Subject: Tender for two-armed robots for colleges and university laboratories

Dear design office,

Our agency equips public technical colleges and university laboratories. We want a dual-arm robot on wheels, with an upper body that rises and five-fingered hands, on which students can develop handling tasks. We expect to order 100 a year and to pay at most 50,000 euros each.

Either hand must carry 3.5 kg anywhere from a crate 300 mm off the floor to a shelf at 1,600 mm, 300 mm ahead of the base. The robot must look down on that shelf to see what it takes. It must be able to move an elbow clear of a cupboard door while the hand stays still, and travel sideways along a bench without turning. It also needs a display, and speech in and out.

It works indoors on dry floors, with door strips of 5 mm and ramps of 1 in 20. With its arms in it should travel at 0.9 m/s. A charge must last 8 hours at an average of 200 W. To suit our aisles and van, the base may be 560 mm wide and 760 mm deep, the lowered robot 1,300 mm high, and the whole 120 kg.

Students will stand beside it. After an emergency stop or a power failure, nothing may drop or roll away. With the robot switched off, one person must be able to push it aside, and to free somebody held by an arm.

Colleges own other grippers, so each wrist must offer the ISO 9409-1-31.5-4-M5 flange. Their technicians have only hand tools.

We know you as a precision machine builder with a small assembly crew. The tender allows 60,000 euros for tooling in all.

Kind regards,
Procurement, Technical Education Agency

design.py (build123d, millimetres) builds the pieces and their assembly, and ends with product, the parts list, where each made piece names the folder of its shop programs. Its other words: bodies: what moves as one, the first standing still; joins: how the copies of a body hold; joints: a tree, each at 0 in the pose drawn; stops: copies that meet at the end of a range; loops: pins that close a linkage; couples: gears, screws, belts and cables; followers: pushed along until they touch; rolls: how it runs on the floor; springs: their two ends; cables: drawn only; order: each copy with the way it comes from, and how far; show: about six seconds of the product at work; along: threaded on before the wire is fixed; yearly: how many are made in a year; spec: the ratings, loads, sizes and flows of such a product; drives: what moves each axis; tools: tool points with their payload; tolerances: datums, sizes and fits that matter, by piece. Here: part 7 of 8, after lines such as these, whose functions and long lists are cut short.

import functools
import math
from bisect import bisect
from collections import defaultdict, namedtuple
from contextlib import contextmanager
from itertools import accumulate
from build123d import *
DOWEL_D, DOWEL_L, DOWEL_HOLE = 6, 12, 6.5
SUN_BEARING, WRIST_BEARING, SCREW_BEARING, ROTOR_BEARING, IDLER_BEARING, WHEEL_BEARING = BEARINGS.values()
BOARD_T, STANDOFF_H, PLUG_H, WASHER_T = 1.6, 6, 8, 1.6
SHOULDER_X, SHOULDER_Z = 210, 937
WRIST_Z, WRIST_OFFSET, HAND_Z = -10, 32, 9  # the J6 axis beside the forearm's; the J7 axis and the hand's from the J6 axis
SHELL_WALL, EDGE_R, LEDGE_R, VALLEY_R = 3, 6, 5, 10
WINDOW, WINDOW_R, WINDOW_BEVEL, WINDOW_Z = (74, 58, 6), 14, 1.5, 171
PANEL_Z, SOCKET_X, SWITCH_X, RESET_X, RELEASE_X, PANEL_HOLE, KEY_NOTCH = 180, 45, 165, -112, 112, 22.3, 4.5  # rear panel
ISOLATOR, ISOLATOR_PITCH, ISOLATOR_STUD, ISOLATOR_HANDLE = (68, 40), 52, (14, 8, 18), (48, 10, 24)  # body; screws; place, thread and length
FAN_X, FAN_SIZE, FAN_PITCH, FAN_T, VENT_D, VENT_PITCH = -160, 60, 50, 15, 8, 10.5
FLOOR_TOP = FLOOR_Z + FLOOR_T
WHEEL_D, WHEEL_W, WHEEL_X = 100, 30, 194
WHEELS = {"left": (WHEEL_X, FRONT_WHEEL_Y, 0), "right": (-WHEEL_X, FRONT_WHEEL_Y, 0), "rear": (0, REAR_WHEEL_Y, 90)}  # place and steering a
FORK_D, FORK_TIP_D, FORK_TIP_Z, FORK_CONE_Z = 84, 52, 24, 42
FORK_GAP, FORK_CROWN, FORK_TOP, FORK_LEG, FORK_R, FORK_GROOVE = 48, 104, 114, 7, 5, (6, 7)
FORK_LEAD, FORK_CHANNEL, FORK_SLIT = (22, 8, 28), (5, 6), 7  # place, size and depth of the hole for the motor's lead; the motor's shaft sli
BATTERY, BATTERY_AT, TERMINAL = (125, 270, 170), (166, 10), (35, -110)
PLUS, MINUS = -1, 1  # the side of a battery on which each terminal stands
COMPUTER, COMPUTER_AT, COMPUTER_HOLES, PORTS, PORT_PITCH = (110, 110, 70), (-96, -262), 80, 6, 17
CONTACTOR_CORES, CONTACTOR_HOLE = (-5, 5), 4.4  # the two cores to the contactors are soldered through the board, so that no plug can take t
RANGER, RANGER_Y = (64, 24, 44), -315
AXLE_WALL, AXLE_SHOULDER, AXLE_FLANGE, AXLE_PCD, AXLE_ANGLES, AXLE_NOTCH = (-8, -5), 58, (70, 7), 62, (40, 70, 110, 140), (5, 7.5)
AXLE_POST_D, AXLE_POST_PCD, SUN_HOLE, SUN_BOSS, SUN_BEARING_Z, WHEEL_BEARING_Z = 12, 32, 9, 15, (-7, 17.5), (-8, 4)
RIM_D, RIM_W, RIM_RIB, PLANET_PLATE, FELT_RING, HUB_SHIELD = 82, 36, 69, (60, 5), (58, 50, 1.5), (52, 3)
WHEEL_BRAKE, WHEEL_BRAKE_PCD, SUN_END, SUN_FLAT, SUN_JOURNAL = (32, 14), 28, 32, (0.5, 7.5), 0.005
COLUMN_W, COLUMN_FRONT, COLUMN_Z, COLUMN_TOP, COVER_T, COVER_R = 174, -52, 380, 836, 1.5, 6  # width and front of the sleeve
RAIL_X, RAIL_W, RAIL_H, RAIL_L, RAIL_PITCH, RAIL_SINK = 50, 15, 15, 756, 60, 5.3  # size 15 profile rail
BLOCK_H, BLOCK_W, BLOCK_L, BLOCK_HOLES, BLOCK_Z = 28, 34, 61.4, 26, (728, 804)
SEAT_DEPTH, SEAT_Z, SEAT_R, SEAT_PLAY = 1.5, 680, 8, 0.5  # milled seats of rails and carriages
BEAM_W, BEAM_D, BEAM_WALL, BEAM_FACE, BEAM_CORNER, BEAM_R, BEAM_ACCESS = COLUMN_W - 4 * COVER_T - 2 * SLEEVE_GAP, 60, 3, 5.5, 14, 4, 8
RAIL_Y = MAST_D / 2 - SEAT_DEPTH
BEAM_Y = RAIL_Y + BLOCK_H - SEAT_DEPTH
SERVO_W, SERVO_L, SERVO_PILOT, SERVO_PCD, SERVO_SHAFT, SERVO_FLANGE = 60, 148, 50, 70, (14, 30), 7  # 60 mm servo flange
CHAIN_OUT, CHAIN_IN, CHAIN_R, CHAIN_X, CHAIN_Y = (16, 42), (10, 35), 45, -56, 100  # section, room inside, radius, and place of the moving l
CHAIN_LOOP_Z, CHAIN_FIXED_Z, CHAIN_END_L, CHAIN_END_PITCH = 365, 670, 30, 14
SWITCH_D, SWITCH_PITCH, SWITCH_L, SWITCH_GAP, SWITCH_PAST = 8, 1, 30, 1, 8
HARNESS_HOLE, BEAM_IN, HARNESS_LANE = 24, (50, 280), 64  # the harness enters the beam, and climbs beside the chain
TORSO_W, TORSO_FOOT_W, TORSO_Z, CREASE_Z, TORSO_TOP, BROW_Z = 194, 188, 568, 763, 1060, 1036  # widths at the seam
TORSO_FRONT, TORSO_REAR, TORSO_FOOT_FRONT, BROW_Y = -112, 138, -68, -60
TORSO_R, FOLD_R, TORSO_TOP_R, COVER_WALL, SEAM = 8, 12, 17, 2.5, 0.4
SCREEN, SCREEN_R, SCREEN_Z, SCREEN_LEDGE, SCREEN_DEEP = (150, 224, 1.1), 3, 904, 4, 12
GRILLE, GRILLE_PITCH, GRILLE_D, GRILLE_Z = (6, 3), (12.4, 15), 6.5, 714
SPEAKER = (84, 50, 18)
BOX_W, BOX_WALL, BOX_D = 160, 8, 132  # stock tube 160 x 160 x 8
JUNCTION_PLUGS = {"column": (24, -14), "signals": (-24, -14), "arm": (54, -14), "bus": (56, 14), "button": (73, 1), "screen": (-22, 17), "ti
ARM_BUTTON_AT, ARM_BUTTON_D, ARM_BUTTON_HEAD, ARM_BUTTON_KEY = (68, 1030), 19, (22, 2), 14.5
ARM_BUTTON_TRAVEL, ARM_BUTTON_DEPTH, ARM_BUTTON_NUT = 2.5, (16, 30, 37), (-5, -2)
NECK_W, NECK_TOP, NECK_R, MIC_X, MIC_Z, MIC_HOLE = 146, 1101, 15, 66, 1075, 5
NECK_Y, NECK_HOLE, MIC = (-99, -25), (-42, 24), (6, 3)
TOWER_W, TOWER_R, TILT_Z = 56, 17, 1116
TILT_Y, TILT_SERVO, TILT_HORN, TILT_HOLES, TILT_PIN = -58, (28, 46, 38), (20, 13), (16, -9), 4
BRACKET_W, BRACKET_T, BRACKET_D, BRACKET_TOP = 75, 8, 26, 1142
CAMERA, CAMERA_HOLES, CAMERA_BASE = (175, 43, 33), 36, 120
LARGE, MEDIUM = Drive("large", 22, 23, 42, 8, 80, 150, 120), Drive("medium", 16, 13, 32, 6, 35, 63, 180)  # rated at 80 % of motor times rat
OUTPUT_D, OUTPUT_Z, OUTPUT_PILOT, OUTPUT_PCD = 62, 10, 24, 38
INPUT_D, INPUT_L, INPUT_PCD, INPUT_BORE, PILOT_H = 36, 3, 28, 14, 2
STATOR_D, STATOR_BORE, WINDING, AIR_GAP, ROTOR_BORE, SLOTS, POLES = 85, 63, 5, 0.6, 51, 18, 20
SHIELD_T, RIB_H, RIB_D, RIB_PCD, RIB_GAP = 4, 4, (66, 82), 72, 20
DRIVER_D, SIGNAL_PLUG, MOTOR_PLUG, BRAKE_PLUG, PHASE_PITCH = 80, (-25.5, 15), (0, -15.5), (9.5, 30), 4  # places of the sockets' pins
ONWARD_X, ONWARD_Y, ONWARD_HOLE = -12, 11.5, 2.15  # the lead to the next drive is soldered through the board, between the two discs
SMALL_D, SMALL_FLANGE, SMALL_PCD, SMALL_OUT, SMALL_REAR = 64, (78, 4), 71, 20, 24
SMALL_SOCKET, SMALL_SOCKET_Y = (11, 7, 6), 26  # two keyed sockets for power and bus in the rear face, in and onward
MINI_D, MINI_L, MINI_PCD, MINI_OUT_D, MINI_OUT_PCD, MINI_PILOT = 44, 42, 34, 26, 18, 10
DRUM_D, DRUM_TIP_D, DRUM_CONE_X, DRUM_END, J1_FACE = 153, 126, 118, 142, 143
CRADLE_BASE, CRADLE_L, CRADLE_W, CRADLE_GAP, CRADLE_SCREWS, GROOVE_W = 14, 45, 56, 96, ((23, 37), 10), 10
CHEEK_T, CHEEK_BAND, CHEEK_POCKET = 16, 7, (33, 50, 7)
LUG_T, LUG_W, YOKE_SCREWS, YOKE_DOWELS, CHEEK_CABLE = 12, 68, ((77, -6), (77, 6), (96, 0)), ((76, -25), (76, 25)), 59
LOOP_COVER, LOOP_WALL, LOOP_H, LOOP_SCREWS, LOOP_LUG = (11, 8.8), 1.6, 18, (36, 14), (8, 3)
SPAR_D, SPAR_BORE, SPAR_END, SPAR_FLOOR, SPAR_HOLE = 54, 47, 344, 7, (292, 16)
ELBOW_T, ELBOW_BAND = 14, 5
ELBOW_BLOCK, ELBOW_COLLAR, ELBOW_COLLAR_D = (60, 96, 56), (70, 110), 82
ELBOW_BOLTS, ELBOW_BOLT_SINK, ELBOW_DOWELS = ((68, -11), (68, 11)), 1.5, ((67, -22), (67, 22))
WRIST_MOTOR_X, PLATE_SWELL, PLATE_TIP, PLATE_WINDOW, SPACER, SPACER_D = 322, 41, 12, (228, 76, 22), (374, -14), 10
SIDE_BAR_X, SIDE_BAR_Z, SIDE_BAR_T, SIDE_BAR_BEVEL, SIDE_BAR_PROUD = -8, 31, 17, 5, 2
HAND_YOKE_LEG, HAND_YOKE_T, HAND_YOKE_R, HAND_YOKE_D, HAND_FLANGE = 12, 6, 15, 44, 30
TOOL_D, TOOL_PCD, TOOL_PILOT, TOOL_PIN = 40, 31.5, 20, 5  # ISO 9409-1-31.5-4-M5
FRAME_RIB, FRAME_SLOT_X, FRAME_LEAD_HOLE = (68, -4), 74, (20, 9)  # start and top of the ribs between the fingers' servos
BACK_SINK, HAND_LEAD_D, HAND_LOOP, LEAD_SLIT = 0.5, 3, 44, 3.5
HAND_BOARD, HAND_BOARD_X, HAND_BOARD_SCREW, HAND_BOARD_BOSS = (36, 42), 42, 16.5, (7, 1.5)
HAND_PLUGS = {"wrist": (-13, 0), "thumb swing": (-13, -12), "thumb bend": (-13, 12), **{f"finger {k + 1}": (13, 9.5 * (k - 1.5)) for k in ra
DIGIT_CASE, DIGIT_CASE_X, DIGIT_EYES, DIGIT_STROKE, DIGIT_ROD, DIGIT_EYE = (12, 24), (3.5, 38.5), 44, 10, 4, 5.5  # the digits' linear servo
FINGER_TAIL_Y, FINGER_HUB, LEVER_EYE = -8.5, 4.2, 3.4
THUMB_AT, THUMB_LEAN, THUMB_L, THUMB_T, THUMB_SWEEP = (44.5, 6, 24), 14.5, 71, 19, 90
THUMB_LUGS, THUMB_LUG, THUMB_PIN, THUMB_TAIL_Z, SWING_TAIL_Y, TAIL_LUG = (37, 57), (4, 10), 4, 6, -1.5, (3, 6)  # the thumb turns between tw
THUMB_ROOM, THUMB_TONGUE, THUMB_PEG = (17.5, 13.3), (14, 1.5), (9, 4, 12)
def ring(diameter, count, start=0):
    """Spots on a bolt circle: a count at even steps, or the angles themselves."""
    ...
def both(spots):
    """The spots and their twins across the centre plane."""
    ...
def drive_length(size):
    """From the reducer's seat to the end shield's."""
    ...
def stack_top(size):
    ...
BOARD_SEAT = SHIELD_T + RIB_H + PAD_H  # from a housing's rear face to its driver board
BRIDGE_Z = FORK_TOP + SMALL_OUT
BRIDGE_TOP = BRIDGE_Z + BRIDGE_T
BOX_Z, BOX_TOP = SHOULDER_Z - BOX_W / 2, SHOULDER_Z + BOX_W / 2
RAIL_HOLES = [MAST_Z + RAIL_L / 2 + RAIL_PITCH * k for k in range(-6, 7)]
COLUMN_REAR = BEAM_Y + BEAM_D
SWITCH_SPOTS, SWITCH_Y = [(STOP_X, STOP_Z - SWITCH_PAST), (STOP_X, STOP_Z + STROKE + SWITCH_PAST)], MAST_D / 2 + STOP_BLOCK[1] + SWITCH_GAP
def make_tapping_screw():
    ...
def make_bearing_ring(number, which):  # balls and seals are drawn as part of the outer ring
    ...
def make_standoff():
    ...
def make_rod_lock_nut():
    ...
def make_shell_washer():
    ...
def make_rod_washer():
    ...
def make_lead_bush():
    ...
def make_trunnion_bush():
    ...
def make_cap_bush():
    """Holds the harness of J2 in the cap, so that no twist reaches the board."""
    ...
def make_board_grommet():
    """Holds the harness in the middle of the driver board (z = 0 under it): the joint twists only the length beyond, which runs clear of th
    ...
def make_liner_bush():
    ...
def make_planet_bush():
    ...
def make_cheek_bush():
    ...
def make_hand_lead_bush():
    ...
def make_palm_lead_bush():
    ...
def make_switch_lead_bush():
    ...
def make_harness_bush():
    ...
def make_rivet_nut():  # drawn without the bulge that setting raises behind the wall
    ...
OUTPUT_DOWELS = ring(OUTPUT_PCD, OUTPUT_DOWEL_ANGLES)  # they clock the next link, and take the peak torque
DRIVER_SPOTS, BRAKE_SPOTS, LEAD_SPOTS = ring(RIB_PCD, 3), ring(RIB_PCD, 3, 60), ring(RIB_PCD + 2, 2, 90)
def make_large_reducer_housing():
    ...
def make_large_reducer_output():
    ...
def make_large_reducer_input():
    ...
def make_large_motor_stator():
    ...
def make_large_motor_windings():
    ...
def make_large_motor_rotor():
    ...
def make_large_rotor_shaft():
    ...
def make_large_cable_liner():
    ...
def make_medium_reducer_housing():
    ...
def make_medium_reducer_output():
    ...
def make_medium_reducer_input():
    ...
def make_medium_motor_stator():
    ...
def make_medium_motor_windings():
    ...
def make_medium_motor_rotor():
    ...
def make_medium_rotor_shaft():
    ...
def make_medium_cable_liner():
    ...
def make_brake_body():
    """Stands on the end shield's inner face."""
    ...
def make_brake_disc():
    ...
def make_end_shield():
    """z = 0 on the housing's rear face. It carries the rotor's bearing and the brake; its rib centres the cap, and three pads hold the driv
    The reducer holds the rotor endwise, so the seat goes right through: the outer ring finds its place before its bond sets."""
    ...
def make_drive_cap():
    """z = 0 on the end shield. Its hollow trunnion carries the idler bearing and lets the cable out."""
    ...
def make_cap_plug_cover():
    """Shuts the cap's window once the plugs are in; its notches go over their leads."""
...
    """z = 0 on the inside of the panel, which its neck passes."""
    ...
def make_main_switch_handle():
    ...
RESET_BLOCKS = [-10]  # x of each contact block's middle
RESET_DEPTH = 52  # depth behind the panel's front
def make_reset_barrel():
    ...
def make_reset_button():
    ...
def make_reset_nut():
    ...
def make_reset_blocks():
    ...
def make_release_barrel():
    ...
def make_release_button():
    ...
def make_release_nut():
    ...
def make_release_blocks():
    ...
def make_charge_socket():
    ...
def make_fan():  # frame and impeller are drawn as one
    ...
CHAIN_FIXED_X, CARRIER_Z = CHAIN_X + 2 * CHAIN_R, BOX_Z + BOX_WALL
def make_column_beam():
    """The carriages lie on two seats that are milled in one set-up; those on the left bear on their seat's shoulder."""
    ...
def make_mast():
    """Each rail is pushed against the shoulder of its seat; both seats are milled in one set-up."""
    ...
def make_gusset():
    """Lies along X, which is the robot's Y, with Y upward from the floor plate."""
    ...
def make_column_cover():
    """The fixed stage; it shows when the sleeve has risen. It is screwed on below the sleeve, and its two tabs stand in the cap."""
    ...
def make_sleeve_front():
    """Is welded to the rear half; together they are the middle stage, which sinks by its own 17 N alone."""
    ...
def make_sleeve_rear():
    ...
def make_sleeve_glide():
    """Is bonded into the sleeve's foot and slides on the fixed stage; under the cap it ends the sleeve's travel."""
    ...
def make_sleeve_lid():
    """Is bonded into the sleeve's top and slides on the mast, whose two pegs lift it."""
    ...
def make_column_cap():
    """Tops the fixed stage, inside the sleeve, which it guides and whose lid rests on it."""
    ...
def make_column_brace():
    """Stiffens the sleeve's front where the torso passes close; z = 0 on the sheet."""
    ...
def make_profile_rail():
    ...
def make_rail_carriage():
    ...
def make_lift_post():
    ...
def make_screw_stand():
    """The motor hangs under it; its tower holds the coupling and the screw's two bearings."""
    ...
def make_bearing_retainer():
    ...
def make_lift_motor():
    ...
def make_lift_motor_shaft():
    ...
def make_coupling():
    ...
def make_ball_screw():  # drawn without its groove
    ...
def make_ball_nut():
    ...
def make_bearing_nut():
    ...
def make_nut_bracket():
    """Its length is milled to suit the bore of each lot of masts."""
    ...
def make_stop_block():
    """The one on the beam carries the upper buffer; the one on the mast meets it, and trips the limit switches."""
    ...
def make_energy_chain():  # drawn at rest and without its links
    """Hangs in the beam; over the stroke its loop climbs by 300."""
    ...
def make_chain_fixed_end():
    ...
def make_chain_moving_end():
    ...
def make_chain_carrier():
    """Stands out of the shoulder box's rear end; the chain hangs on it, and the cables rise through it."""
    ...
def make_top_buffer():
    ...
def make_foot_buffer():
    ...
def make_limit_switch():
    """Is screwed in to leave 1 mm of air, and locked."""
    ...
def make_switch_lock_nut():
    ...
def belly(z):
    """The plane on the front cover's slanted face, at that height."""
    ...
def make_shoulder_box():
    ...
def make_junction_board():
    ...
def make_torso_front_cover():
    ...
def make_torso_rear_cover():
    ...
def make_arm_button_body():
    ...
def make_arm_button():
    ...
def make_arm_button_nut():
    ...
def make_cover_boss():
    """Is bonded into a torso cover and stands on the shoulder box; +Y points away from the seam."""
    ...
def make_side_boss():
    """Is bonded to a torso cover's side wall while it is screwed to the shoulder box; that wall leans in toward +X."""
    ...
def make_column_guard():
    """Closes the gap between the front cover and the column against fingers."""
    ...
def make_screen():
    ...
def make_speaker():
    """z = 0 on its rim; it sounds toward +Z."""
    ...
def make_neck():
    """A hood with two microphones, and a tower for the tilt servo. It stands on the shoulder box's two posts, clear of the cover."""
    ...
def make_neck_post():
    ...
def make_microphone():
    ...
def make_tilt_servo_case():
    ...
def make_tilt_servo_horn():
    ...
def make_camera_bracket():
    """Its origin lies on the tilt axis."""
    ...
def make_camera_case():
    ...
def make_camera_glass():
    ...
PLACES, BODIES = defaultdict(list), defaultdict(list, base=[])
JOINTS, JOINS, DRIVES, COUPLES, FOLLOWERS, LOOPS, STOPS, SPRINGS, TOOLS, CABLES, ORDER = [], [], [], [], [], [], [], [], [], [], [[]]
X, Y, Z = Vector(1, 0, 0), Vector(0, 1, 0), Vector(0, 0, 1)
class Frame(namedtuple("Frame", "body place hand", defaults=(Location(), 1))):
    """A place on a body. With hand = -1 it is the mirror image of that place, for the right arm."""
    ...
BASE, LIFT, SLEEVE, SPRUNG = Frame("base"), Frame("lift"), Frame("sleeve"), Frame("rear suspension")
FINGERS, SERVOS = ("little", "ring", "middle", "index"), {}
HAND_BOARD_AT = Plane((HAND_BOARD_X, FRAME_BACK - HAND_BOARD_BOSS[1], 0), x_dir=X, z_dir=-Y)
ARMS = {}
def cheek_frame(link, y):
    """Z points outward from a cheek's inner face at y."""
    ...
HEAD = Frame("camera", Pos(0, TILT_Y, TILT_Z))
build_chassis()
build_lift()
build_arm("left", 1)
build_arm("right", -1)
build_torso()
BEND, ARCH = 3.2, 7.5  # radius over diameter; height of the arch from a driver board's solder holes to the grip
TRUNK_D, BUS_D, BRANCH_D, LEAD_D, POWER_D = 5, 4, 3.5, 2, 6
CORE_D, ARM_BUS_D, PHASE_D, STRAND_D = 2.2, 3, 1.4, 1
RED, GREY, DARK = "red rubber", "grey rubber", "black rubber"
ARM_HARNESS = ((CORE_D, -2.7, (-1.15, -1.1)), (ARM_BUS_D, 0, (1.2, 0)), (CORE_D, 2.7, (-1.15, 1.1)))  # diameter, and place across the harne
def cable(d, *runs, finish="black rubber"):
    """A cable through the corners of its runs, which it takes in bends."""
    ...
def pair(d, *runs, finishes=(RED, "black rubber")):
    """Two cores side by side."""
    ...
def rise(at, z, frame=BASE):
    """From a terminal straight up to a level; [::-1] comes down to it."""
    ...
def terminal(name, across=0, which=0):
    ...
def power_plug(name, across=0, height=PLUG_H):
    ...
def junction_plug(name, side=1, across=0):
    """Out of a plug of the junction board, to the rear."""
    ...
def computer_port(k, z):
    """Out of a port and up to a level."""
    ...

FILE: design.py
def wire_base():
    low, level, high = 200, 262, 284  # the three levels of the looms
    aisle, front_aisle, rear_aisle = 108, -192, 225
    poles = [(x + pole * TERMINAL[0], y + TERMINAL[1], FLOOR_TOP + BATTERY[2] + 6) for pole in (PLUS, MINUS) for x, y in both([BATTERY_AT])]
    rearward = lambda x, z: BASE.path((x, COLUMN_FRONT - 20, z), (x, COLUMN_REAR + 20, z))

    def to_panel(plane, behind, across, z):
        x = plane.origin.X + across
        return rearward(math.copysign(max(abs(x), aisle), x), z) + BASE.path((x, rear_aisle, z), (x, rear_aisle, PANEL_Z), tuple(plane.offset(-behind).origin + X * across))

    socket, switch, reset, release = PANEL_PLANES
    for pole, across in zip(poles[:2], (5, -5)):
        cable(POWER_D, rise(pole, level), rise(terminal("Main fuse", across), level)[::-1], finish=RED)
    for pole in poles[2:]:
        cable(POWER_D, rise(pole, high), rise(power_plug("battery"), high)[::-1])
    for start, way, z in ((terminal("Main fuse"), 1, high), (power_plug("battery"), -1, level)):
        cable(POWER_D, rise(start, z), to_panel(switch, SHELL_WALL + ISOLATOR[1] + ISOLATOR_STUD[2], way * ISOLATOR_STUD[0], z), finish=RED)
    cable(POWER_D, rise(terminal("Charge diode", -15), level), to_panel(socket, 24, 0, level))
    for name, minus in (("Charge diode", poles[2]), ("Release converter", poles[3])):
        for across, end, finish in ((8, terminal("Main fuse"), RED), (16, minus, DARK)):
            cable(BUS_D, rise(terminal(name, across), high), rise(end, high)[::-1], finish=finish)
    pair(LEAD_D, rise(terminal("Bus gateway", -25), level), to_panel(socket, 24, 6, level), finishes=[GREY] * 2)
    pair(BUS_D, rise(power_plug("chopper"), level), BASE.path((aisle - 10, front_aisle, level), (aisle - 10, 190, level)), rise(terminal("Brake chopper", 20), level)[::-1])
    pair(LEAD_D, rise(terminal("Safety relay", 26), level), rise(terminal("Bus gateway", -18), level)[::-1], finishes=["yellow rubber"] * 2)
    cable(POWER_D, rise(terminal("Contactor", 8, 0), 140), rise(terminal("Contactor", -8, 1), 140)[::-1], finish=RED)
    for which, across in ((0, -8), (1, 8)):
        cable(POWER_D, rise(power_plug("contactors", CONTACTOR_CORES[which], height=0), low + 30), rise(terminal("Contactor", across, which), low + 30)[::-1], finish=RED)
        cable(BRANCH_D, rise(terminal("Safety relay", across), level), rise(terminal("Contactor", 0, which), level)[::-1])  # coil and mirror contact
    under = BRIDGE_Z - 8
    cable(LEAD_D, rise(terminal("Precharge resistor", 4), under), rise(terminal("Contactor", 8, 1), under)[::-1], finish=RED)
    cable(LEAD_D, rise(terminal("Precharge resistor", -4), under), rise(terminal("Precharge relay", 4), under)[::-1], finish=RED)
    cable(BRANCH_D, rise(terminal("Precharge relay"), under), rise(terminal("Contactor", -8, 1), under)[::-1])  # the resistor's branch, and the second coil
    cable(BRANCH_D, rise(terminal("Precharge relay", -4), under), rise((-aisle, front_aisle, under), low), rise(terminal("Safety relay", 3), low)[::-1])
    for rail, x in (("24 V", 10), ("12 V", 30)):
        under = BRIDGE_Z - 20
        cable(POWER_D, rise(terminal(f"Converter {rail}"), under), rise((x, front_aisle + 5, under), low), rise(power_plug(rail), low)[::-1])
    cable(BRANCH_D, computer_port(0, level), rise(power_plug("computer"), level)[::-1])
    cable(BRANCH_D, computer_port(1, high), rise(terminal("Bus gateway", 0), high)[::-1], finish=GREY)
    cable(BRANCH_D, computer_port(2, level - 20), BASE.path((0, RANGER_Y + 35, level - 20), (0, RANGER_Y + 35, WINDOW_Z), (0, RANGER_Y + RANGER[1] / 2, WINDOW_Z)), finish=GREY)
    cable(BRANCH_D, computer_port(3, level - 30), rise(terminal("Inertial unit"), level - 30)[::-1], finish=GREY)
    cable(TRUNK_D, rise(power_plug("gateway"), high), rise(terminal("Bus gateway", -5), high)[::-1])
    cable(POWER_D, rise(power_plug("relay"), high), rise(terminal("Safety relay", 20), high)[::-1])
    pair(LEAD_D, rise(terminal("Safety relay", -20), level), to_panel(FAN_PLANE, SHELL_WALL + FAN_T, 0, level))
    behind_stop = BASE.path(*(tuple(STOP_PLANE.offset(-depth).origin) for depth in (42, 60)))
    pair(BRANCH_D, behind_stop, BASE.path((0, STOP_PLANE.offset(-60).origin.Y, high + 20)), rise(terminal("Safety relay", -12), high + 20)[::-1], finishes=["yellow rubber"] * 2)
    pair(LEAD_D, rise(terminal("Safety relay", 14), level), to_panel(reset, RESET_DEPTH, RESET_BLOCKS[0], level))
    for start, across in ((terminal("Release converter", -16), -1), (power_plug("relay"), 1)):
        cable(LEAD_D, rise(start, level), to_panel(release, RESET_DEPTH, RESET_BLOCKS[0] + across, level), finish=RED)
    pair(LEAD_D, rise(terminal("Release converter", -8), low), rise(terminal("Release battery", -20), low)[::-1])
    pair(LEAD_D, rise(terminal("Release battery", 20), level), rise(power_plug("relay"), level)[::-1])
    (x, foot), (_, top), tail, lane = *SWITCH_SPOTS, SWITCH_Y + SWITCH_L, (HARNESS_LANE - 4, BEAM_Y + BEAM_FACE + 6.5)
    for start in (BASE.path((x, tail, foot - 1)), BASE.path((x, tail, top), (x, tail + 10, top), (*lane, top - 10), (*lane, foot + 40), (x, tail + 10, foot + 1))):
        out = start[-1].point(0, 0, 0)[2]
        pair(LEAD_D, start, rise((x, COLUMN_REAR + 20, out), level), rearward(aisle, level)[::-1], rise(terminal("Bus gateway", -10), level)[::-1])
    cable(TRUNK_D, rise(power_plug("lift"), low + 15), BASE.path((25, -62, low + 15), (25, -62, FLOOR_TOP + 22), (10, -SERVO_W / 2, FLOOR_TOP + 22)))
    for which, (name, (x, y, angle)) in enumerate(WHEELS.items()):
        top, fork = BRIDGE_Z + SMALL_REAR, Frame(f"{name} fork", Pos(x, y, 0) * Rot(0, 0, angle))
        lane = BRIDGE_TOP + COMPUTER[2] + 15 if y < 0 else level
        aft, bridge = (rearward(aisle + 10, lane), SPRUNG) if y > 0 else ([], BASE)
        down = lambda v: BASE.path((x, v, lane)) + bridge.path((x, v, top))
        cable(TRUNK_D, rise(power_plug(name), lane), aft, down(y - math.copysign(SMALL_SOCKET_Y, y)))
        cable(BRANCH_D, rise(power_plug(name), lane), rise(terminal("Wheel driver", -8, which), lane)[::-1])
        groove, cross, lead = FORK_D / 2 - FORK_GROOVE[1] + 1.5, FORK_TOP - FORK_CHANNEL[1] + 2, AXLE_END - BRANCH_D
        cable(BRANCH_D, rise(terminal("Wheel driver", 8, which), lane), aft, down(y), fork.path((-2, 0, cross), (AXLE_END, 0, cross), (AXLE_END, 0, FORK_CROWN - 2 * FORK_R), (lead, 0, (WHEEL_D + HUB_SHIELD[0]) / 2)))
        pair(STRAND_D, fork.path((lead - 8, 0, cross), (groove, 0, cross), (groove, 0, (WHEEL_D + WHEEL_BRAKE[0]) / 2)))


def wire_column():
    """Five cables climb in the beam, and lie side by side in the energy chain."""
    level, over, eye, (hole, _) = BEAM_IN[1] + 30, TORSO_TOP - 14, BRACKET_TOP + CAMERA[2] / 2 - TILT_Z, NECK_HOLE
    turn, bottom, out, rear = CHAIN_FIXED_Z + CHAIN_END_L + 70, CHAIN_LOOP_Z - CHAIN_R, CARRIER_Z + 45, TORSO_REAR - 18
    camera = LIFT.path((CHAIN_X, rear, out + 40), (-45, rear, over), (0, hole + 3, over), (0, hole + 3, MIC_Z + 8), (0, 0, MIC_Z + 8), (0, 0, NECK_TOP)) + HEAD.path((0, CAMERA[1] / 2 + 25, eye), (0, CAMERA[1] / 2, eye))
    screen = LIFT.path((-20, BOX_D / 2 - 6, out), (-20, TORSO_FRONT + SCREEN_DEEP, out))
    runs = ((TRUNK_D, GREY, computer_port(4, level), screen), (POWER_D, RED, rise(power_plug("column"), level), junction_plug("column", across=3.6)[::-1]),
            (POWER_D, DARK, rise(power_plug("column"), level), junction_plug("column", across=-3.6)[::-1]),
            (POWER_D, GREY, rise(power_plug("column signals"), level), junction_plug("signals")[::-1]), (TRUNK_D, DARK, computer_port(5, level), camera))
    for k, ((d, finish, start, end), (u, v)) in enumerate(zip(runs, ring(11.5, len(runs)))):
        x, z, y = BEAM_IN[0] + u, BEAM_IN[1] + v, CHAIN_Y + (k - 2) * 6.5
        climb = BASE.path((120 + u, -100, level), (120 + u, 190, z), (x, 190, z), (x, y - 6, z), (HARNESS_LANE, y, z + 60), (HARNESS_LANE, y, turn), (CHAIN_FIXED_X - 10, y, turn), (CHAIN_FIXED_X, y, turn - 60))
        cable(d, start, climb, BASE.path((CHAIN_FIXED_X, y, CHAIN_LOOP_Z)), finish=finish)
        loop = [(BASE, (CHAIN_FIXED_X, y, CHAIN_LOOP_Z), -Z), (BASE, (CHAIN_X + CHAIN_R, y, bottom), -X), (BASE, (CHAIN_X, y, CHAIN_LOOP_Z), Z)]  # drawn at rest, like the chain
        CABLES[-1]["through"] += [[frame.body, list(at), list(way)] for frame, at, way in loop[1:]]
        cable(d, LIFT.path((CHAIN_X, y, CARRIER_Z - CHAIN_END_L), (CHAIN_X, y, out)), end, finish=finish)
        CABLES[-2]["through"] += CABLES.pop()["through"]


def wire_torso():
    front, level, (hole, _) = -BOX_D / 2 - 18, TORSO_TOP - 14, NECK_HOLE
    below = lambda x: LIFT.path((x, hole + 3, level - 4))
    behind = lambda x, z, y=TORSO_FRONT + SCREEN_DEEP: LIFT.path((x, front + 12, level - 12), (x, front + 12, max(z + 25, BOX_Z)), (x, y + 18, z), (x, y, z))
    speaker = belly(GRILLE_Z).offset(-COVER_WALL - SPEAKER[2]).origin.Y
    upward = lambda name: junction_plug(name) + LIFT.path((-JUNCTION_PLUGS[name][0], junction_plug(name)[1].point(0, 0, 0)[1], level - 4))
    cable(BRANCH_D, upward("screen"), behind(35, SHOULDER_Z + 40))
    cable(BRANCH_D, rise(terminal("Sound module", 12), level, LIFT), behind(20, SHOULDER_Z + 40), finish=GREY)
    cable(BRANCH_D, rise(terminal("Sound module", -12), level, LIFT), behind(-34, GRILLE_Z, speaker))
    cable(BRANCH_D, upward("tilt"), below(-5), LIFT.path((-5, hole + 3, MIC_Z - 6), (-5, TILT_Y, MIC_Z - 6), (-5, TILT_Y, TILT_Z + TILT_SERVO[0] / 2 - TILT_SERVO[1])))
    for side in (1, -1):
        (x, z), tabs, plug = ARM_BUTTON_AT, TORSO_REAR - ARM_BUTTON_DEPTH[2], junction_plug("button", side)
        slack = LIFT.path((side * (x + 12), plug[1].point(0, 0, 0)[1], SHOULDER_Z + 15), (side * (x + 12), tabs - 12, SHOULDER_Z + 15))  # lets the cover come off
        pair(LEAD_D, plug, slack, LIFT.path((side * (x + 12), tabs - 12, z - 20), (side * x, tabs - 12, z), (side * x, tabs, z)))
        pair(1, rise(terminal("Sound module", 4 * side), level - 4, LIFT), below(8 * side), LIFT.path((8 * side, hole + 3, MIC_Z), (side * 36, TILT_Y - 12, MIC_Z), (side * MIC_X, TILT_Y - 18, MIC_Z), (side * MIC_X, NECK_Y[0] + COVER_WALL + MIC[1], MIC_Z)))


def wire_drive(seat, size, outward):
    """Under a drive's cap: the leads of motor and brake, and the bus from its socket to the grip, which lies in the board or else outward in the cap."""
    shield, top, hand = -drive_length(size) - SHIELD_T, -drive_length(size) - BOARD_SEAT - BOARD_T, -seat.hand  # the board lies turned over
    (_, notch), mouth, (x, y) = LEAD_SPOTS[0], top - 1, SIGNAL_PLUG
    cable(4, seat.path((0, -hand * notch, stack_top(size) - size.stack - WINDING), (0, -hand * notch, shield)), finish=RED)
    for k in (-1, 0, 1):  # two cores a phase
        cable(PHASE_D, seat.path((k * PHASE_D, -hand * notch, shield), (k * PHASE_D, -hand * notch, mouth), (k * PHASE_PITCH, hand * (MOTOR_PLUG[1] - 7.5), mouth)), finish=RED)
    cable(STRAND_D, seat.path((0, hand * notch, PILOT_H + 3 - drive_length(size)), (0, hand * notch, mouth - 1), (BRAKE_PLUG[0], hand * (notch + 1), mouth - 1), (BRAKE_PLUG[0], hand * (BRAKE_PLUG[1] + 4), mouth - 1)))
    cable(STRAND_D, seat.path((x - 6, -y, mouth), (x - 10, -y, mouth), (x - 10, -y, top - ARCH), (x + 3, 0, top - ARCH), (1.2, 0, top - ARCH), (1.2, 0, top - 2 * ARCH * outward)), finish=GREY)


def wire_arm(arm):
    hand, large, medium = arm.j1.hand, *(-drive_length(size) - BOARD_SEAT - BOARD_T for size in (LARGE, MEDIUM))  # the boards' upper faces
    socket, plug, torso = SIGNAL_PLUG[0] - 6, -2.6, LIFT._replace(hand=hand)
    for seat, size in ((arm.j1, LARGE), (arm.j2, LARGE), (arm.j3, MEDIUM), (arm.j4, MEDIUM)):
        wire_drive(seat, size, seat is arm.j2)
    shoulder, elbow, bow = cheek_frame(arm.shoulder, SHOULDER_SPAN / 2), cheek_frame(arm.elbow, ELBOW_SPAN / 2), LOOP_H - LOOP_WALL - BUS_D
    j5, j6, side = ELBOW_COLLAR[1] - SMALL_REAR, PLATE_Y + SMALL_REAR, SMALL_SOCKET_Y  # the rear faces of the wrist's actuators
    for (d, y, grip), finish in zip(ARM_HARNESS, (DARK, GREY, RED)[::hand]):
        into = lambda seat, top, far: seat.path(*((x, y or SIGNAL_PLUG[1], top + plug) for x in (socket - far, socket)))
        arch = lambda seat, top: seat.path(*((ONWARD_X, math.copysign(ONWARD_Y, y), z) for z in (top, top - ARCH)), (*grip, top - ARCH))
        onward = lambda seat, top: (arch(seat, top) if y else seat.path((*grip, top))) + seat.path((*grip, top + 2 * ARCH))
        outward = (arch(arm.j2, large) if y else arm.j2.path((*grip, large - 2 * ARCH))) + arm.j2.path((*grip, large - 3 * ARCH))
        board = junction_plug("arm" if y else "bus", hand, y)
        turn, across = board[1].point(0, 0, 0)[1], OUTPUT_Z - SHOULDER_SPAN / 2 - large - plug
        cable(d, board, torso.path((J1_FACE - OUTPUT_Z + large + plug, turn, SHOULDER_Z - (y or SIGNAL_PLUG[1]))), into(arm.j1, large, 20), finish=finish)
        cable(d, onward(arm.j1, large), arm.cradle.path((-2, -y, -30), (-2, -y, CRADLE_BASE - 4), (across, -y, CRADLE_BASE - 4)), into(arm.j2, large, 16), finish=finish)
        cable(d, outward, shoulder.path((2, -y, CHEEK_T + bow), (CHEEK_CABLE, -y, CHEEK_T + bow), (CHEEK_CABLE, -y, -14)), arm.j3.path((socket - 14, y or SIGNAL_PLUG[1], medium - 30)), into(arm.j3, medium, 14), finish=finish)
        cable(d, onward(arm.j3, medium), arm.upper.path((SPAR_X, y, -2), (SPAR_HOLE[0] - 30, 0, y), (SPAR_HOLE[0] + 12, ELBOW_DRIVE.origin.Y + medium + plug, y)), into(arm.j4, medium, 30), finish=finish)
        cable(d, onward(arm.j4, medium), elbow.path((0, y, ELBOW_T + bow), (CHEEK_CABLE, y, ELBOW_T + bow)), arm.elbow.path((CHEEK_CABLE, -side, -y), (j5, -side, -y)), finish=finish)
        cable(d, arm.elbow.path((j5, side, -y), (j5 - 21, side, -y), (j5 - 21, 0, -y), (j5, 0, -y)),
              arm.forearm.path((PLATE_WINDOW[0] - 30, 0, -y), (PLATE_WINDOW[0] + 20, j6 - 12, -y), (WRIST_MOTOR_X - 24, j6 + 5, side - y), (WRIST_MOTOR_X, j6 + d / 2, side - y)), finish=finish)
    past, under = SPACER[0] - 11, -side - 5
    cable(TRUNK_D, arm.forearm.path((WRIST_MOTOR_X, j6 + TRUNK_D / 2, -side), (past, j6 + 2, under), (past, 6, under), (SPACER[0] + 18, 4, -side + 2)),
          arm.gimbal.path((-8, 3, 0), (WRIST_OFFSET - MINI_D / 2, 3, 0)))


def wire_hand(side, arm):
    """The lead from J7 and the thumb's two leads pass the hole in the palm frame; the fingers' come through their slots."""
    wall, (hole, _), level = TOOL_PCD / 2, FRAME_LEAD_HOLE, HAND_BOARD_AT.origin.Y - BOARD_T - 1

    def plug(name, out):
        x, z = HAND_PLUGS[name]
        return arm.hand.path(*((HAND_BOARD_X + x + math.copysign(k, x), level - 0.6, arm.hand.hand * z) for k in (out, 2)))

    cable(HAND_LEAD_D, arm.gimbal.path((WRIST_OFFSET - 6, 21, SIDE_BAR_Z - 9), (WRIST_OFFSET - 8, HAND_LOOP, SIDE_BAR_Z - 9)),
          arm.hand.path((8 - HAND_FLANGE, HAND_LOOP, 0), (-13, wall + 2, 0), (hole, wall, 0), (hole - 1, level - 0.6, 0)), plug("wrist", 5)[1:])
    for k, name in enumerate(FINGERS[::arm.hand.hand], 1):
        lead = SERVOS[f"{side} {name} finger"].path((DIGIT_CASE_X[0], 3.3, 8), (2.5, 3.3, 7), (2.5, 3.3, level - FINGER_TAIL_Y + 1.5))
        pair(STRAND_D, lead, plug(f"finger {k}", 5))  # the two thin cores of the serial bus run beside each pair
    swing, bend = ("thumb swing", "thumb bend")[::arm.hand.hand]
    through = lambda z: arm.hand.path((hole + 8, 0, z), (hole + 1.5, 0, z / 2), (hole + 1.5, level, z / 2))
    pair(STRAND_D, SERVOS[f"{side} thumb swing"].path((DIGIT_CASE_X[0], 0, 10), (0, 0, 10)), arm.hand.path((THUMB_LUGS[0], 6, SWING_TAIL[1] + 3)), through(-3), plug(swing, 4))
    channel = THUMB_ROOM[1] - DIGIT_ROD / 2
    pair(STRAND_D, (arm.hand.of(f"{side} thumb") * THUMB_ROOT).path((THUMB_TAIL[0] + DIGIT_CASE_X[0], 0, channel), (0, 0, channel)), arm.hand.path((hole + 11, THUMB_AT[1], 14)), through(3), plug(bend, 4))


wire_base()
wire_column()
wire_torso()
for which_arm, built in ARMS.items():
    wire_arm(built)
    wire_hand(which_arm, built)


def both_arms(**angles):
    return {f"{side} {joint.replace('_', ' ')}": angle for side in ARMS for joint, angle in angles.items()}


def grip(stroke):
    """The hands with their servos so far out."""
    return both_arms(**{f"{name}_finger": stroke - DIGIT_STROKE for name in FINGERS}, thumb_swing=stroke, thumb_bend=stroke / 2)


SCENES = [
    (2, {"rear steering": -90, "camera tilt": 25, **grip(0), **both_arms(shoulder_pitch=150, shoulder_roll=63, shoulder_yaw=-90, elbow=-34, wrist_roll=90, wrist_pitch=-25)}),
    (1.4, {"roll": 300, "lift": 120, **both_arms(shoulder_pitch=125, elbow=-64, wrist_yaw=20)}),
    (0.7, grip(5.5)),
    (2, {"lift": 420, "camera tilt": 45, **both_arms(shoulder_pitch=155, elbow=-24, wrist_yaw=-10, wrist_pitch=-10)}),
    (0.8, {"left steering": 90, "right steering": 90, "rear steering": 0, "camera tilt": 0}),
]
POSES = accumulate((move for _, move in SCENES), dict.__or__, initial={joint: 0 for _, move in SCENES for joint in move})
SHOW = [{"move": pose, "seconds": seconds} for (seconds, _), pose in zip(SCENES, list(POSES)[1:])]


# ================================================================ sizes that are held closer than the processes usually do
def dowelled(datum, holes_at):
    return {"general": "ISO 2768-mK", "datums": [datum, *holes_at[:2]], "features": [{"at": at, "size": "H7", "position": 0.02} for at in holes_at]}


TOLERANCES = {"together": [["Upper arm spar", f"Elbow housing {side}"] for side in ARMS]}  # the cross pin's hole is reamed through both
for link, dowels, span in (("Shoulder", YOKE_DOWELS, SHOULDER_SPAN), ("Elbow", ELBOW_DOWELS, ELBOW_SPAN)):
    along, across = dowels[1]
    TOLERANCES[f"{link} yoke"] = dowelled([across - DOWEL_D, span / 2, along + DOWEL_D], [[x, side * (span - DOWEL_HOLE) / 2, z] for side in (1, -1) for z, x in dowels])
    for which in ("output", "idler"):
        TOLERANCES[f"{link} {which} cheek"] = dowelled([along, across - DOWEL_D, 0], [[x, y, DOWEL_HOLE / 2] for x, y in dowels])
for piece in ("Shoulder cradle", "Shoulder output cheek", "Elbow output cheek"):
    pins = [[x, y, DOWEL_HOLE / 2] for x, y in OUTPUT_DOWELS]
    TOLERANCES.setdefault(piece, {**dowelled([OUTPUT_D / 2 - 3, 0, 0], [[0, 0, PILOT_H / 2], pins[0]]), "features": []})["features"] += dowelled(None, pins)["features"]
pins = [[x, y, sum(AXLE_WALL) / 2] for x, y in PLANET_SPOTS]  # the planets' pins stand true to the wheel's journal, and both enter the plate
TOLERANCES["Axle housing"] = {**dowelled(None, pins), "datums": [[0, (AXLE_POST_PCD + AXLE_POST_D) / 2 - 1, POST_END], [WHEEL_BEARING.bore / 2, 0, 0], pins[0]]}
TOLERANCES["Planet plate"] = dowelled([0, 0, PLANET_PLATE[1]], [[x, y, PLANET_PLATE[1] / 2] for x, y in PLANET_SPOTS])
for size in (LARGE, MEDIUM):  # the journal on which bearing and encoder disc are pressed
    journal = [ROTOR_BEARING.bore / 2, 0, -drive_length(size)]
    TOLERANCES[f"{size.name.capitalize()} rotor shaft"] = {"general": "ISO 2768-mK", "datums": [[INPUT_BORE / 2 + 1, 0, -size.gear - INPUT_L - 3], journal], "features": [{"at": journal, "size": "js6"}]}
mast_seats = [[x, RAIL_Y, RAIL_HOLES[6] + RAIL_PITCH / 2] for x in (RAIL_X, -RAIL_X)]
mast_shoulders = [[x - math.copysign(RAIL_W / 2, x), y + SEAT_DEPTH / 2, z] for x, y, z in mast_seats]
beam_seats = [[x, BEAM_Y + SEAT_DEPTH, BLOCK_Z[0]] for x in (RAIL_X, -RAIL_X)]
TOLERANCES["Mast"] = {"general": "ISO 2768-mK", "datums": [mast_seats[0], mast_shoulders[0]], "features": [{"at": at, "place": 0.02} for at in (mast_seats[1], mast_shoulders[1])]}
TOLERANCES["Column beam"] = {"general": "ISO 2768-mK", "datums": [beam_seats[0], [RAIL_X - BLOCK_W / 2, BEAM_Y + SEAT_DEPTH / 2, BLOCK_Z[0]]], "features": [{"at": beam_seats[1], "place": 0.02}]}


if __name__ == "__main__":
    assembly = Compound(children=[
        *[at * make_floor_plate() for at in PLACES["Floor plate"]],  # Floor plate
        *[at * make_castor_case() for at in PLACES["Castor case"]],  # Castor case
        *[at * make_castor_fork() for at in PLACES["Castor fork"]],  # Castor fork
        *[at * make_castor_wheel() for at in PLACES["Castor wheel"]],  # Castor wheel
        *[at * make_castor_washer() for at in PLACES["Castor washer"]],  # Castor washer
        *[at * make_castor_nut() for at in PLACES["Castor nut"]],  # Castor nut
        *[at * make_castor_bridge() for at in PLACES["Castor bridge"]],  # Castor bridge
        *[at * make_castor_post() for at in PLACES["Castor post"]],  # Castor post
        *[at * make_converter_24_v() for at in PLACES["Converter 24 V"]],  # Converter 24 V
        *[at * make_converter_12_v() for at in PLACES["Converter 12 V"]],  # Converter 12 V
        *[at * make_contactor() for at in PLACES["Contactor"]],  # Contactor
        *[at * make_main_fuse() for at in PLACES["Main fuse"]],  # Main fuse
        *[at * make_precharge_resistor() for at in PLACES["Precharge resistor"]],  # Precharge resistor
        *[at * make_precharge_relay() for at in PLACES["Precharge relay"]],  # Precharge relay
        *[at * make_brake_chopper() for at in PLACES["Brake chopper"]],  # Brake chopper
        *[at * make_charge_diode() for at in PLACES["Charge diode"]],  # Charge diode
        *[at * make_release_converter() for at in PLACES["Release converter"]],  # Release converter
        *[at * make_release_battery() for at in PLACES["Release battery"]],  # Release battery
        *[at * make_safety_relay() for at in PLACES["Safety relay"]],  # Safety relay
        *[at * make_bus_gateway() for at in PLACES["Bus gateway"]],  # Bus gateway
        *[at * make_front_bridge() for at in PLACES["Front bridge"]],  # Front bridge
        *[at * make_bridge_post() for at in PLACES["Bridge post"]],  # Bridge post
        *[at * make_computer() for at in PLACES["Computer"]],  # Computer
        *[at * make_range_sensor() for at in PLACES["Range sensor"]],  # Range sensor
        *[at * make_inertial_unit() for at in PLACES["Inertial unit"]],  # Inertial unit
        *[at * make_skirt_stay() for at in PLACES["Skirt stay"]],  # Skirt stay
        *[at * make_standoff() for at in PLACES["Standoff"]],  # Standoff
        *[at * make_power_board() for at in PLACES["Power board"]],  # Power board
        *[at * make_small_actuator_case() for at in PLACES["Small actuator case"]],  # Small actuator case
        *[at * make_small_actuator_output() for at in PLACES["Small actuator output"]],  # Small actuator output
        *[at * make_wheel_fork() for at in PLACES["Wheel fork"]],  # Wheel fork
        *[at * make_axle_housing() for at in PLACES["Axle housing"]],  # Axle housing
        *[at * make_axle_shield() for at in PLACES["Axle shield"]],  # Axle shield
        *[at * make_wheel_motor_stator() for at in PLACES["Wheel motor stator"]],  # Wheel motor stator
        *[at * make_wheel_motor_windings() for at in PLACES["Wheel motor windings"]],  # Wheel motor windings
        *[at * make_wheel_motor_rotor() for at in PLACES["Wheel motor rotor"]],  # Wheel motor rotor
        *[at * make_wheel_rotor_hub() for at in PLACES["Wheel rotor hub"]],  # Wheel rotor hub
        *[at * make_sun_shaft() for at in PLACES["Sun shaft"]],  # Sun shaft
        *[at * make_planet_wheel() for at in PLACES["Planet wheel"]],  # Planet wheel
        *[at * make_planet_pinion() for at in PLACES["Planet pinion"]],  # Planet pinion
        *[at * make_planet_bush() for at in PLACES["Planet bush"]],  # Planet bush
        *[at * make_annulus() for at in PLACES["Annulus"]],  # Annulus
        *[at * make_planet_plate() for at in PLACES["Planet plate"]],  # Planet plate
        *[at * make_felt_ring() for at in PLACES["Felt ring"]],  # Felt ring
        *[at * make_wheel_brake_body() for at in PLACES["Wheel brake body"]],  # Wheel brake body

        *[at * make_wheel_brake_disc() for at in PLACES["Wheel brake disc"]],  # Wheel brake disc
        *[at * make_wheel_driver() for at in PLACES["Wheel driver"]],  # Wheel driver
        *[at * make_wheel_rim() for at in PLACES["Wheel rim"]],  # Wheel rim
        *[at * make_wheel_bearing_outer_ring() for at in PLACES["Wheel bearing outer ring"]],  # Wheel bearing outer ring
        *[at * make_wheel_bearing_inner_ring() for at in PLACES["Wheel bearing inner ring"]],  # Wheel bearing inner ring
        *[at * make_tyre() for at in PLACES["Tyre"]],  # Tyre
        *[at * make_rear_bridge() for at in PLACES["Rear bridge"]],  # Rear bridge
        *[at * make_guide_cup() for at in PLACES["Guide cup"]],  # Guide cup
        *[at * make_guide_shaft() for at in PLACES["Guide shaft"]],  # Guide shaft
        *[at * make_ball_bush() for at in PLACES["Ball bush"]],  # Ball bush
        *[at * make_wheel_spring() for at in PLACES["Wheel spring"]],  # Wheel spring
        *[at * make_screw_stand() for at in PLACES["Screw stand"]],  # Screw stand
        *[at * make_lift_post() for at in PLACES["Lift post"]],  # Lift post
        *[at * make_bearing_retainer() for at in PLACES["Bearing retainer"]],  # Bearing retainer
        *[at * make_ball_screw() for at in PLACES["Ball screw"]],  # Ball screw
        *[at * make_ball_nut() for at in PLACES["Ball nut"]],  # Ball nut
        *[at * make_nut_bracket() for at in PLACES["Nut bracket"]],  # Nut bracket
        *[at * make_bearing_nut() for at in PLACES["Bearing nut"]],  # Bearing nut
        *[at * make_coupling() for at in PLACES["Coupling"]],  # Coupling
        *[at * make_lift_motor() for at in PLACES["Lift motor"]],  # Lift motor
        *[at * make_lift_motor_shaft() for at in PLACES["Lift motor shaft"]],  # Lift motor shaft
        *[at * make_foot_buffer() for at in PLACES["Foot buffer"]],  # Foot buffer
        *[at * make_mast() for at in PLACES["Mast"]],  # Mast
        *[at * make_top_buffer() for at in PLACES["Top buffer"]],  # Top buffer
        *[at * make_profile_rail() for at in PLACES["Profile rail"]],  # Profile rail
        *[at * make_rail_carriage() for at in PLACES["Rail carriage"]],  # Rail carriage
        *[at * make_stop_block() for at in PLACES["Stop block"]],  # Stop block
        *[at * make_column_beam() for at in PLACES["Column beam"]],  # Column beam
        *[at * make_limit_switch() for at in PLACES["Limit switch"]],  # Limit switch
        *[at * make_switch_lock_nut() for at in PLACES["Switch lock nut"]],  # Switch lock nut
        *[at * make_switch_lead_bush() for at in PLACES["Switch lead bush"]],  # Switch lead bush
        *[at * make_harness_bush() for at in PLACES["Harness bush"]],  # Harness bush
        *[at * make_chain_fixed_end() for at in PLACES["Chain fixed end"]],  # Chain fixed end
        *[at * make_energy_chain() for at in PLACES["Energy chain"]],  # Energy chain
        *[at * make_gusset() for at in PLACES["Gusset"]],  # Gusset
        *[at * make_column_cover() for at in PLACES["Column cover"]],  # Column cover
        *[at * make_sleeve_front() for at in PLACES["Sleeve front"]],  # Sleeve front
        *[at * make_sleeve_rear() for at in PLACES["Sleeve rear"]],  # Sleeve rear
        *[at * make_column_brace() for at in PLACES["Column brace"]],  # Column brace
        *[at * make_sleeve_glide() for at in PLACES["Sleeve glide"]],  # Sleeve glide
        *[at * make_column_cap() for at in PLACES["Column cap"]],  # Column cap
        *[at * make_sleeve_lid() for at in PLACES["Sleeve lid"]],  # Sleeve lid
        *[at * make_shell_post() for at in PLACES["Shell post"]],  # Shell post
        *[at * make_lower_shell() for at in PLACES["Lower shell"]],  # Lower shell
        *[at * make_rivet_nut() for at in PLACES["Rivet nut"]],  # Rivet nut
        *[at * make_sensor_window() for at in PLACES["Sensor window"]],  # Sensor window
        *[at * make_fan() for at in PLACES["Fan"]],  # Fan
        *[at * make_charge_socket() for at in PLACES["Charge socket"]],  # Charge socket
        *[at * make_panel_nut() for at in PLACES["Panel nut"]],  # Panel nut
        *[at * make_main_switch() for at in PLACES["Main switch"]],  # Main switch
        *[at * make_main_switch_handle() for at in PLACES["Main switch handle"]],  # Main switch handle
        *[at * make_reset_barrel() for at in PLACES["Reset barrel"]],  # Reset barrel
        *[at * make_reset_button() for at in PLACES["Reset button"]],  # Reset button
        *[at * make_reset_nut() for at in PLACES["Reset nut"]],  # Reset nut
        *[at * make_reset_blocks() for at in PLACES["Reset blocks"]],  # Reset blocks
        *[at * make_release_barrel() for at in PLACES["Release barrel"]],  # Release barrel
        *[at * make_release_button() for at in PLACES["Release button"]],  # Release button
        *[at * make_release_nut() for at in PLACES["Release nut"]],  # Release nut
        *[at * make_release_blocks() for at in PLACES["Release blocks"]],  # Release blocks
        *[at * make_shell_washer() for at in PLACES["Shell washer"]],  # Shell washer
        *[at * make_tapping_screw() for at in PLACES["Tapping screw"]],  # Tapping screw
        *[at * make_chain_moving_end() for at in PLACES["Chain moving end"]],  # Chain moving end
        *[at * make_shoulder_box() for at in PLACES["Shoulder box"]],  # Shoulder box
        *[at * make_chain_carrier() for at in PLACES["Chain carrier"]],  # Chain carrier
        *[at * make_junction_board() for at in PLACES["Junction board"]],  # Junction board
        *[at * make_sound_module() for at in PLACES["Sound module"]],  # Sound module
        *[at * make_neck_post() for at in PLACES["Neck post"]],  # Neck post
        *[at * make_drum_housing() for at in PLACES["Drum housing"]],  # Drum housing
        *[at * make_large_motor_stator() for at in PLACES["Large motor stator"]],  # Large motor stator
        *[at * make_large_motor_windings() for at in PLACES["Large motor windings"]],  # Large motor windings
        *[at * make_large_reducer_housing() for at in PLACES["Large reducer housing"]],  # Large reducer housing
        *[at * make_large_reducer_output() for at in PLACES["Large reducer output"]],  # Large reducer output
        *[at * make_large_reducer_input() for at in PLACES["Large reducer input"]],  # Large reducer input
        *[at * make_large_rotor_shaft() for at in PLACES["Large rotor shaft"]],  # Large rotor shaft
        *[at * make_large_motor_rotor() for at in PLACES["Large motor rotor"]],  # Large motor rotor
        *[at * make_end_shield() for at in PLACES["End shield"]],  # End shield
        *[at * make_lead_bush() for at in PLACES["Lead bush"]],  # Lead bush
        *[at * make_brake_body() for at in PLACES["Brake body"]],  # Brake body
        *[at * make_brake_disc() for at in PLACES["Brake disc"]],  # Brake disc
        *[at * make_large_cable_liner() for at in PLACES["Large cable liner"]],  # Large cable liner
        *[at * make_rotor_encoder_disc() for at in PLACES["Rotor encoder disc"]],  # Rotor encoder disc
        *[at * make_output_encoder_disc() for at in PLACES["Output encoder disc"]],  # Output encoder disc
        *[at * make_driver_board() for at in PLACES["Driver board"]],  # Driver board
        *[at * make_drive_cap() for at in PLACES["Drive cap"]],  # Drive cap
        *[at * make_cap_plug_cover() for at in PLACES["Cap plug cover"]],  # Cap plug cover
        *[at * make_cap_bush() for at in PLACES["Cap bush"]],  # Cap bush
        *[at * make_board_grommet() for at in PLACES["Board grommet"]],  # Board grommet
        *[at * make_liner_bush() for at in PLACES["Liner bush"]],  # Liner bush
        *[at * make_drum() for at in PLACES["Drum"]],  # Drum
        *[at * make_shoulder_cradle() for at in PLACES["Shoulder cradle"]],  # Shoulder cradle
        *[at * make_shoulder_housing() for at in PLACES["Shoulder housing"]],  # Shoulder housing
        *[at * make_shoulder_output_cheek() for at in PLACES["Shoulder output cheek"]],  # Shoulder output cheek
        *[at * make_twist_housing() for at in PLACES["Twist housing"]],  # Twist housing
        *[at * make_medium_motor_stator() for at in PLACES["Medium motor stator"]],  # Medium motor stator
        *[at * make_medium_motor_windings() for at in PLACES["Medium motor windings"]],  # Medium motor windings
        *[at * make_medium_reducer_housing() for at in PLACES["Medium reducer housing"]],  # Medium reducer housing
        *[at * make_medium_reducer_output() for at in PLACES["Medium reducer output"]],  # Medium reducer output
        *[at * make_medium_reducer_input() for at in PLACES["Medium reducer input"]],  # Medium reducer input
        *[at * make_medium_rotor_shaft() for at in PLACES["Medium rotor shaft"]],  # Medium rotor shaft
        *[at * make_medium_motor_rotor() for at in PLACES["Medium motor rotor"]],  # Medium motor rotor
        *[at * make_medium_cable_liner() for at in PLACES["Medium cable liner"]],  # Medium cable liner
        *[at * make_shoulder_yoke() for at in PLACES["Shoulder yoke"]],  # Shoulder yoke
        *[at * make_yoke_plug_cover() for at in PLACES["Yoke plug cover"]],  # Yoke plug cover
        *[at * make_shoulder_idler_cheek() for at in PLACES["Shoulder idler cheek"]],  # Shoulder idler cheek
        *[at * make_trunnion_bush() for at in PLACES["Trunnion bush"]],  # Trunnion bush
        *[at * make_cheek_bush() for at in PLACES["Cheek bush"]],  # Cheek bush
        *[at * make_cheek_cap() for at in PLACES["Cheek cap"]],  # Cheek cap
        *[at * make_loop_cover() for at in PLACES["Loop cover"]],  # Loop cover
        *[at * make_upper_arm_spar() for at in PLACES["Upper arm spar"]],  # Upper arm spar
        *[at * make_elbow_housing_left() for at in PLACES["Elbow housing left"]],  # Elbow housing left
        *[at * make_elbow_output_cheek() for at in PLACES["Elbow output cheek"]],  # Elbow output cheek
        *[at * make_elbow_yoke() for at in PLACES["Elbow yoke"]],  # Elbow yoke
        *[at * make_braked_actuator_case() for at in PLACES["Braked actuator case"]],  # Braked actuator case
        *[at * make_braked_actuator_output() for at in PLACES["Braked actuator output"]],  # Braked actuator output
        *[at * make_elbow_idler_cheek() for at in PLACES["Elbow idler cheek"]],  # Elbow idler cheek
        *[at * make_upper_arm_front_shell_left() for at in PLACES["Upper arm front shell left"]],  # Upper arm front shell left
        *[at * make_upper_arm_rear_shell_left() for at in PLACES["Upper arm rear shell left"]],  # Upper arm rear shell left
        *[at * make_forearm_hub() for at in PLACES["Forearm hub"]],  # Forearm hub
        *[at * make_forearm_rear_plate_left() for at in PLACES["Forearm rear plate left"]],  # Forearm rear plate left
        *[at * make_forearm_rear_plate_right() for at in PLACES["Forearm rear plate right"]],  # Forearm rear plate right
        *[at * make_wrist_crank() for at in PLACES["Wrist crank"]],  # Wrist crank
        *[at * make_wrist_rod() for at in PLACES["Wrist rod"]],  # Wrist rod
        *[at * make_rod_lock_nut() for at in PLACES["Rod lock nut"]],  # Rod lock nut
        *[at * make_rod_end_body() for at in PLACES["Rod end body"]],  # Rod end body
        *[at * make_rod_end_ball() for at in PLACES["Rod end ball"]],  # Rod end ball
        *[at * make_forearm_spacer() for at in PLACES["Forearm spacer"]],  # Forearm spacer
        *[at * make_wrist_gimbal_left() for at in PLACES["Wrist gimbal left"]],  # Wrist gimbal left
        *[at * make_rod_washer() for at in PLACES["Rod washer"]],  # Rod washer
        *[at * make_mini_actuator_case() for at in PLACES["Mini actuator case"]],  # Mini actuator case
        *[at * make_mini_actuator_output() for at in PLACES["Mini actuator output"]],  # Mini actuator output
        *[at * make_forearm_front_plate_left() for at in PLACES["Forearm front plate left"]],  # Forearm front plate left
        *[at * make_forearm_front_plate_right() for at in PLACES["Forearm front plate right"]],  # Forearm front plate right
        *[at * make_hand_yoke_left() for at in PLACES["Hand yoke left"]],  # Hand yoke left
        *[at * make_hand_yoke_right() for at in PLACES["Hand yoke right"]],  # Hand yoke right
        *[at * make_hand_lead_bush() for at in PLACES["Hand lead bush"]],  # Hand lead bush
        *[at * make_palm_lead_bush() for at in PLACES["Palm lead bush"]],  # Palm lead bush
        *[at * make_forearm_front_shell_left() for at in PLACES["Forearm front shell left"]],  # Forearm front shell left
        *[at * make_forearm_rear_shell_left() for at in PLACES["Forearm rear shell left"]],  # Forearm rear shell left
        *[at * make_hand_adapter() for at in PLACES["Hand adapter"]],  # Hand adapter
        *[at * make_palm_frame_left() for at in PLACES["Palm frame left"]],  # Palm frame left
        *[at * make_hand_board() for at in PLACES["Hand board"]],  # Hand board
        *[at * make_digit_servo_case() for at in PLACES["Digit servo case"]],  # Digit servo case
        *[at * make_digit_servo_rod() for at in PLACES["Digit servo rod"]],  # Digit servo rod
        *[at * make_finger_link() for at in PLACES["Finger link"]],  # Finger link
        *[at * make_finger_left() for at in PLACES["Finger left"]],  # Finger left
        *[at * make_fingertip_left() for at in PLACES["Fingertip left"]],  # Fingertip left
        *[at * make_link_pin() for at in PLACES["Link pin"]],  # Link pin
        *[at * make_thumb_sleeve_left() for at in PLACES["Thumb sleeve left"]],  # Thumb sleeve left
        *[at * make_thumb_sleeve_right() for at in PLACES["Thumb sleeve right"]],  # Thumb sleeve right
        *[at * make_thumb_knuckle() for at in PLACES["Thumb knuckle"]],  # Thumb knuckle
        *[at * make_thumb_phalanx() for at in PLACES["Thumb phalanx"]],  # Thumb phalanx
        *[at * make_thumb_tip() for at in PLACES["Thumb tip"]],  # Thumb tip
        *[at * make_knuckle_pin() for at in PLACES["Knuckle pin"]],  # Knuckle pin
        *[at * make_link_anchor_pin() for at in PLACES["Link anchor pin"]],  # Link anchor pin
        *[at * make_finger_pad() for at in PLACES["Finger pad"]],  # Finger pad
        *[at * make_palm_pad() for at in PLACES["Palm pad"]],  # Palm pad
        *[at * make_hand_back_left() for at in PLACES["Hand back left"]],  # Hand back left
        *[at * make_palm_cover_left() for at in PLACES["Palm cover left"]],  # Palm cover left
        *[at * make_elbow_housing_right() for at in PLACES["Elbow housing right"]],  # Elbow housing right
        *[at * make_upper_arm_front_shell_right() for at in PLACES["Upper arm front shell right"]],  # Upper arm front shell right
        *[at * make_upper_arm_rear_shell_right() for at in PLACES["Upper arm rear shell right"]],  # Upper arm rear shell right
        *[at * make_wrist_gimbal_right() for at in PLACES["Wrist gimbal right"]],  # Wrist gimbal right
        *[at * make_forearm_front_shell_right() for at in PLACES["Forearm front shell right"]],  # Forearm front shell right
        *[at * make_forearm_rear_shell_right() for at in PLACES["Forearm rear shell right"]],  # Forearm rear shell right
        *[at * make_palm_frame_right() for at in PLACES["Palm frame right"]],  # Palm frame right
        *[at * make_finger_right() for at in PLACES["Finger right"]],  # Finger right
        *[at * make_fingertip_right() for at in PLACES["Fingertip right"]],  # Fingertip right
        *[at * make_hand_back_right() for at in PLACES["Hand back right"]],  # Hand back right
        *[at * make_palm_cover_right() for at in PLACES["Palm cover right"]],  # Palm cover right
        *[at * make_torso_front_cover() for at in PLACES["Torso front cover"]],  # Torso front cover
        *[at * make_cover_boss() for at in PLACES["Cover boss"]],  # Cover boss
        *[at * make_side_boss() for at in PLACES["Side boss"]],  # Side boss
        *[at * make_screen() for at in PLACES["Screen"]],  # Screen
        *[at * make_speaker() for at in PLACES["Speaker"]],  # Speaker
        *[at * make_column_guard() for at in PLACES["Column guard"]],  # Column guard
        *[at * make_torso_rear_cover() for at in PLACES["Torso rear cover"]],  # Torso rear cover
        *[at * make_arm_button_body() for at in PLACES["Arm button body"]],  # Arm button body
        *[at * make_arm_button() for at in PLACES["Arm button"]],  # Arm button
        *[at * make_arm_button_nut() for at in PLACES["Arm button nut"]],  # Arm button nut
        *[at * make_neck() for at in PLACES["Neck"]],  # Neck
        *[at * make_microphone() for at in PLACES["Microphone"]],  # Microphone
        *[at * make_tilt_servo_case() for at in PLACES["Tilt servo case"]],  # Tilt servo case
        *[at * make_tilt_servo_horn() for at in PLACES["Tilt servo horn"]],  # Tilt servo horn
        *[at * make_camera_bracket() for at in PLACES["Camera bracket"]],  # Camera bracket
        *[at * make_camera_case() for at in PLACES["Camera case"]],  # Camera case
        *[at * make_camera_glass() for at in PLACES["Camera glass"]],  # Camera glass
        *[at * make_battery() for at in PLACES["Battery"]],  # Battery
        *[at * make_battery_strap() for at in PLACES["Battery strap"]],  # Battery strap
        *[at * make_battery_pad() for at in PLACES["Battery pad"]],  # Battery pad
        *[at * make_rear_hood() for at in PLACES["Rear hood"]],  # Rear hood
        *[at * make_hood_insert() for at in PLACES["Hood insert"]],  # Hood insert
        *[at * make_front_hood() for at in PLACES["Front hood"]],  # Front hood
        *[at * make_stop_plate() for at in PLACES["Stop plate"]],  # Stop plate
        *[at * make_stop_button_body() for at in PLACES["Stop button body"]],  # Stop button body
        *[at * make_stop_button_head() for at in PLACES["Stop button head"]],  # Stop button head
        *[at * make_post_back() for at in PLACES["Post back"]],  # Post back
        *[at * make_bearing_ring("6001", "inner") for at in PLACES["Bearing 6001 inner ring"]],  # Bearing 6001 inner ring
        *[at * make_bearing_ring("6001", "outer") for at in PLACES["Bearing 6001 outer ring"]],  # Bearing 6001 outer ring
        *[at * make_bearing_ring("6803", "inner") for at in PLACES["Bearing 6803 inner ring"]],  # Bearing 6803 inner ring
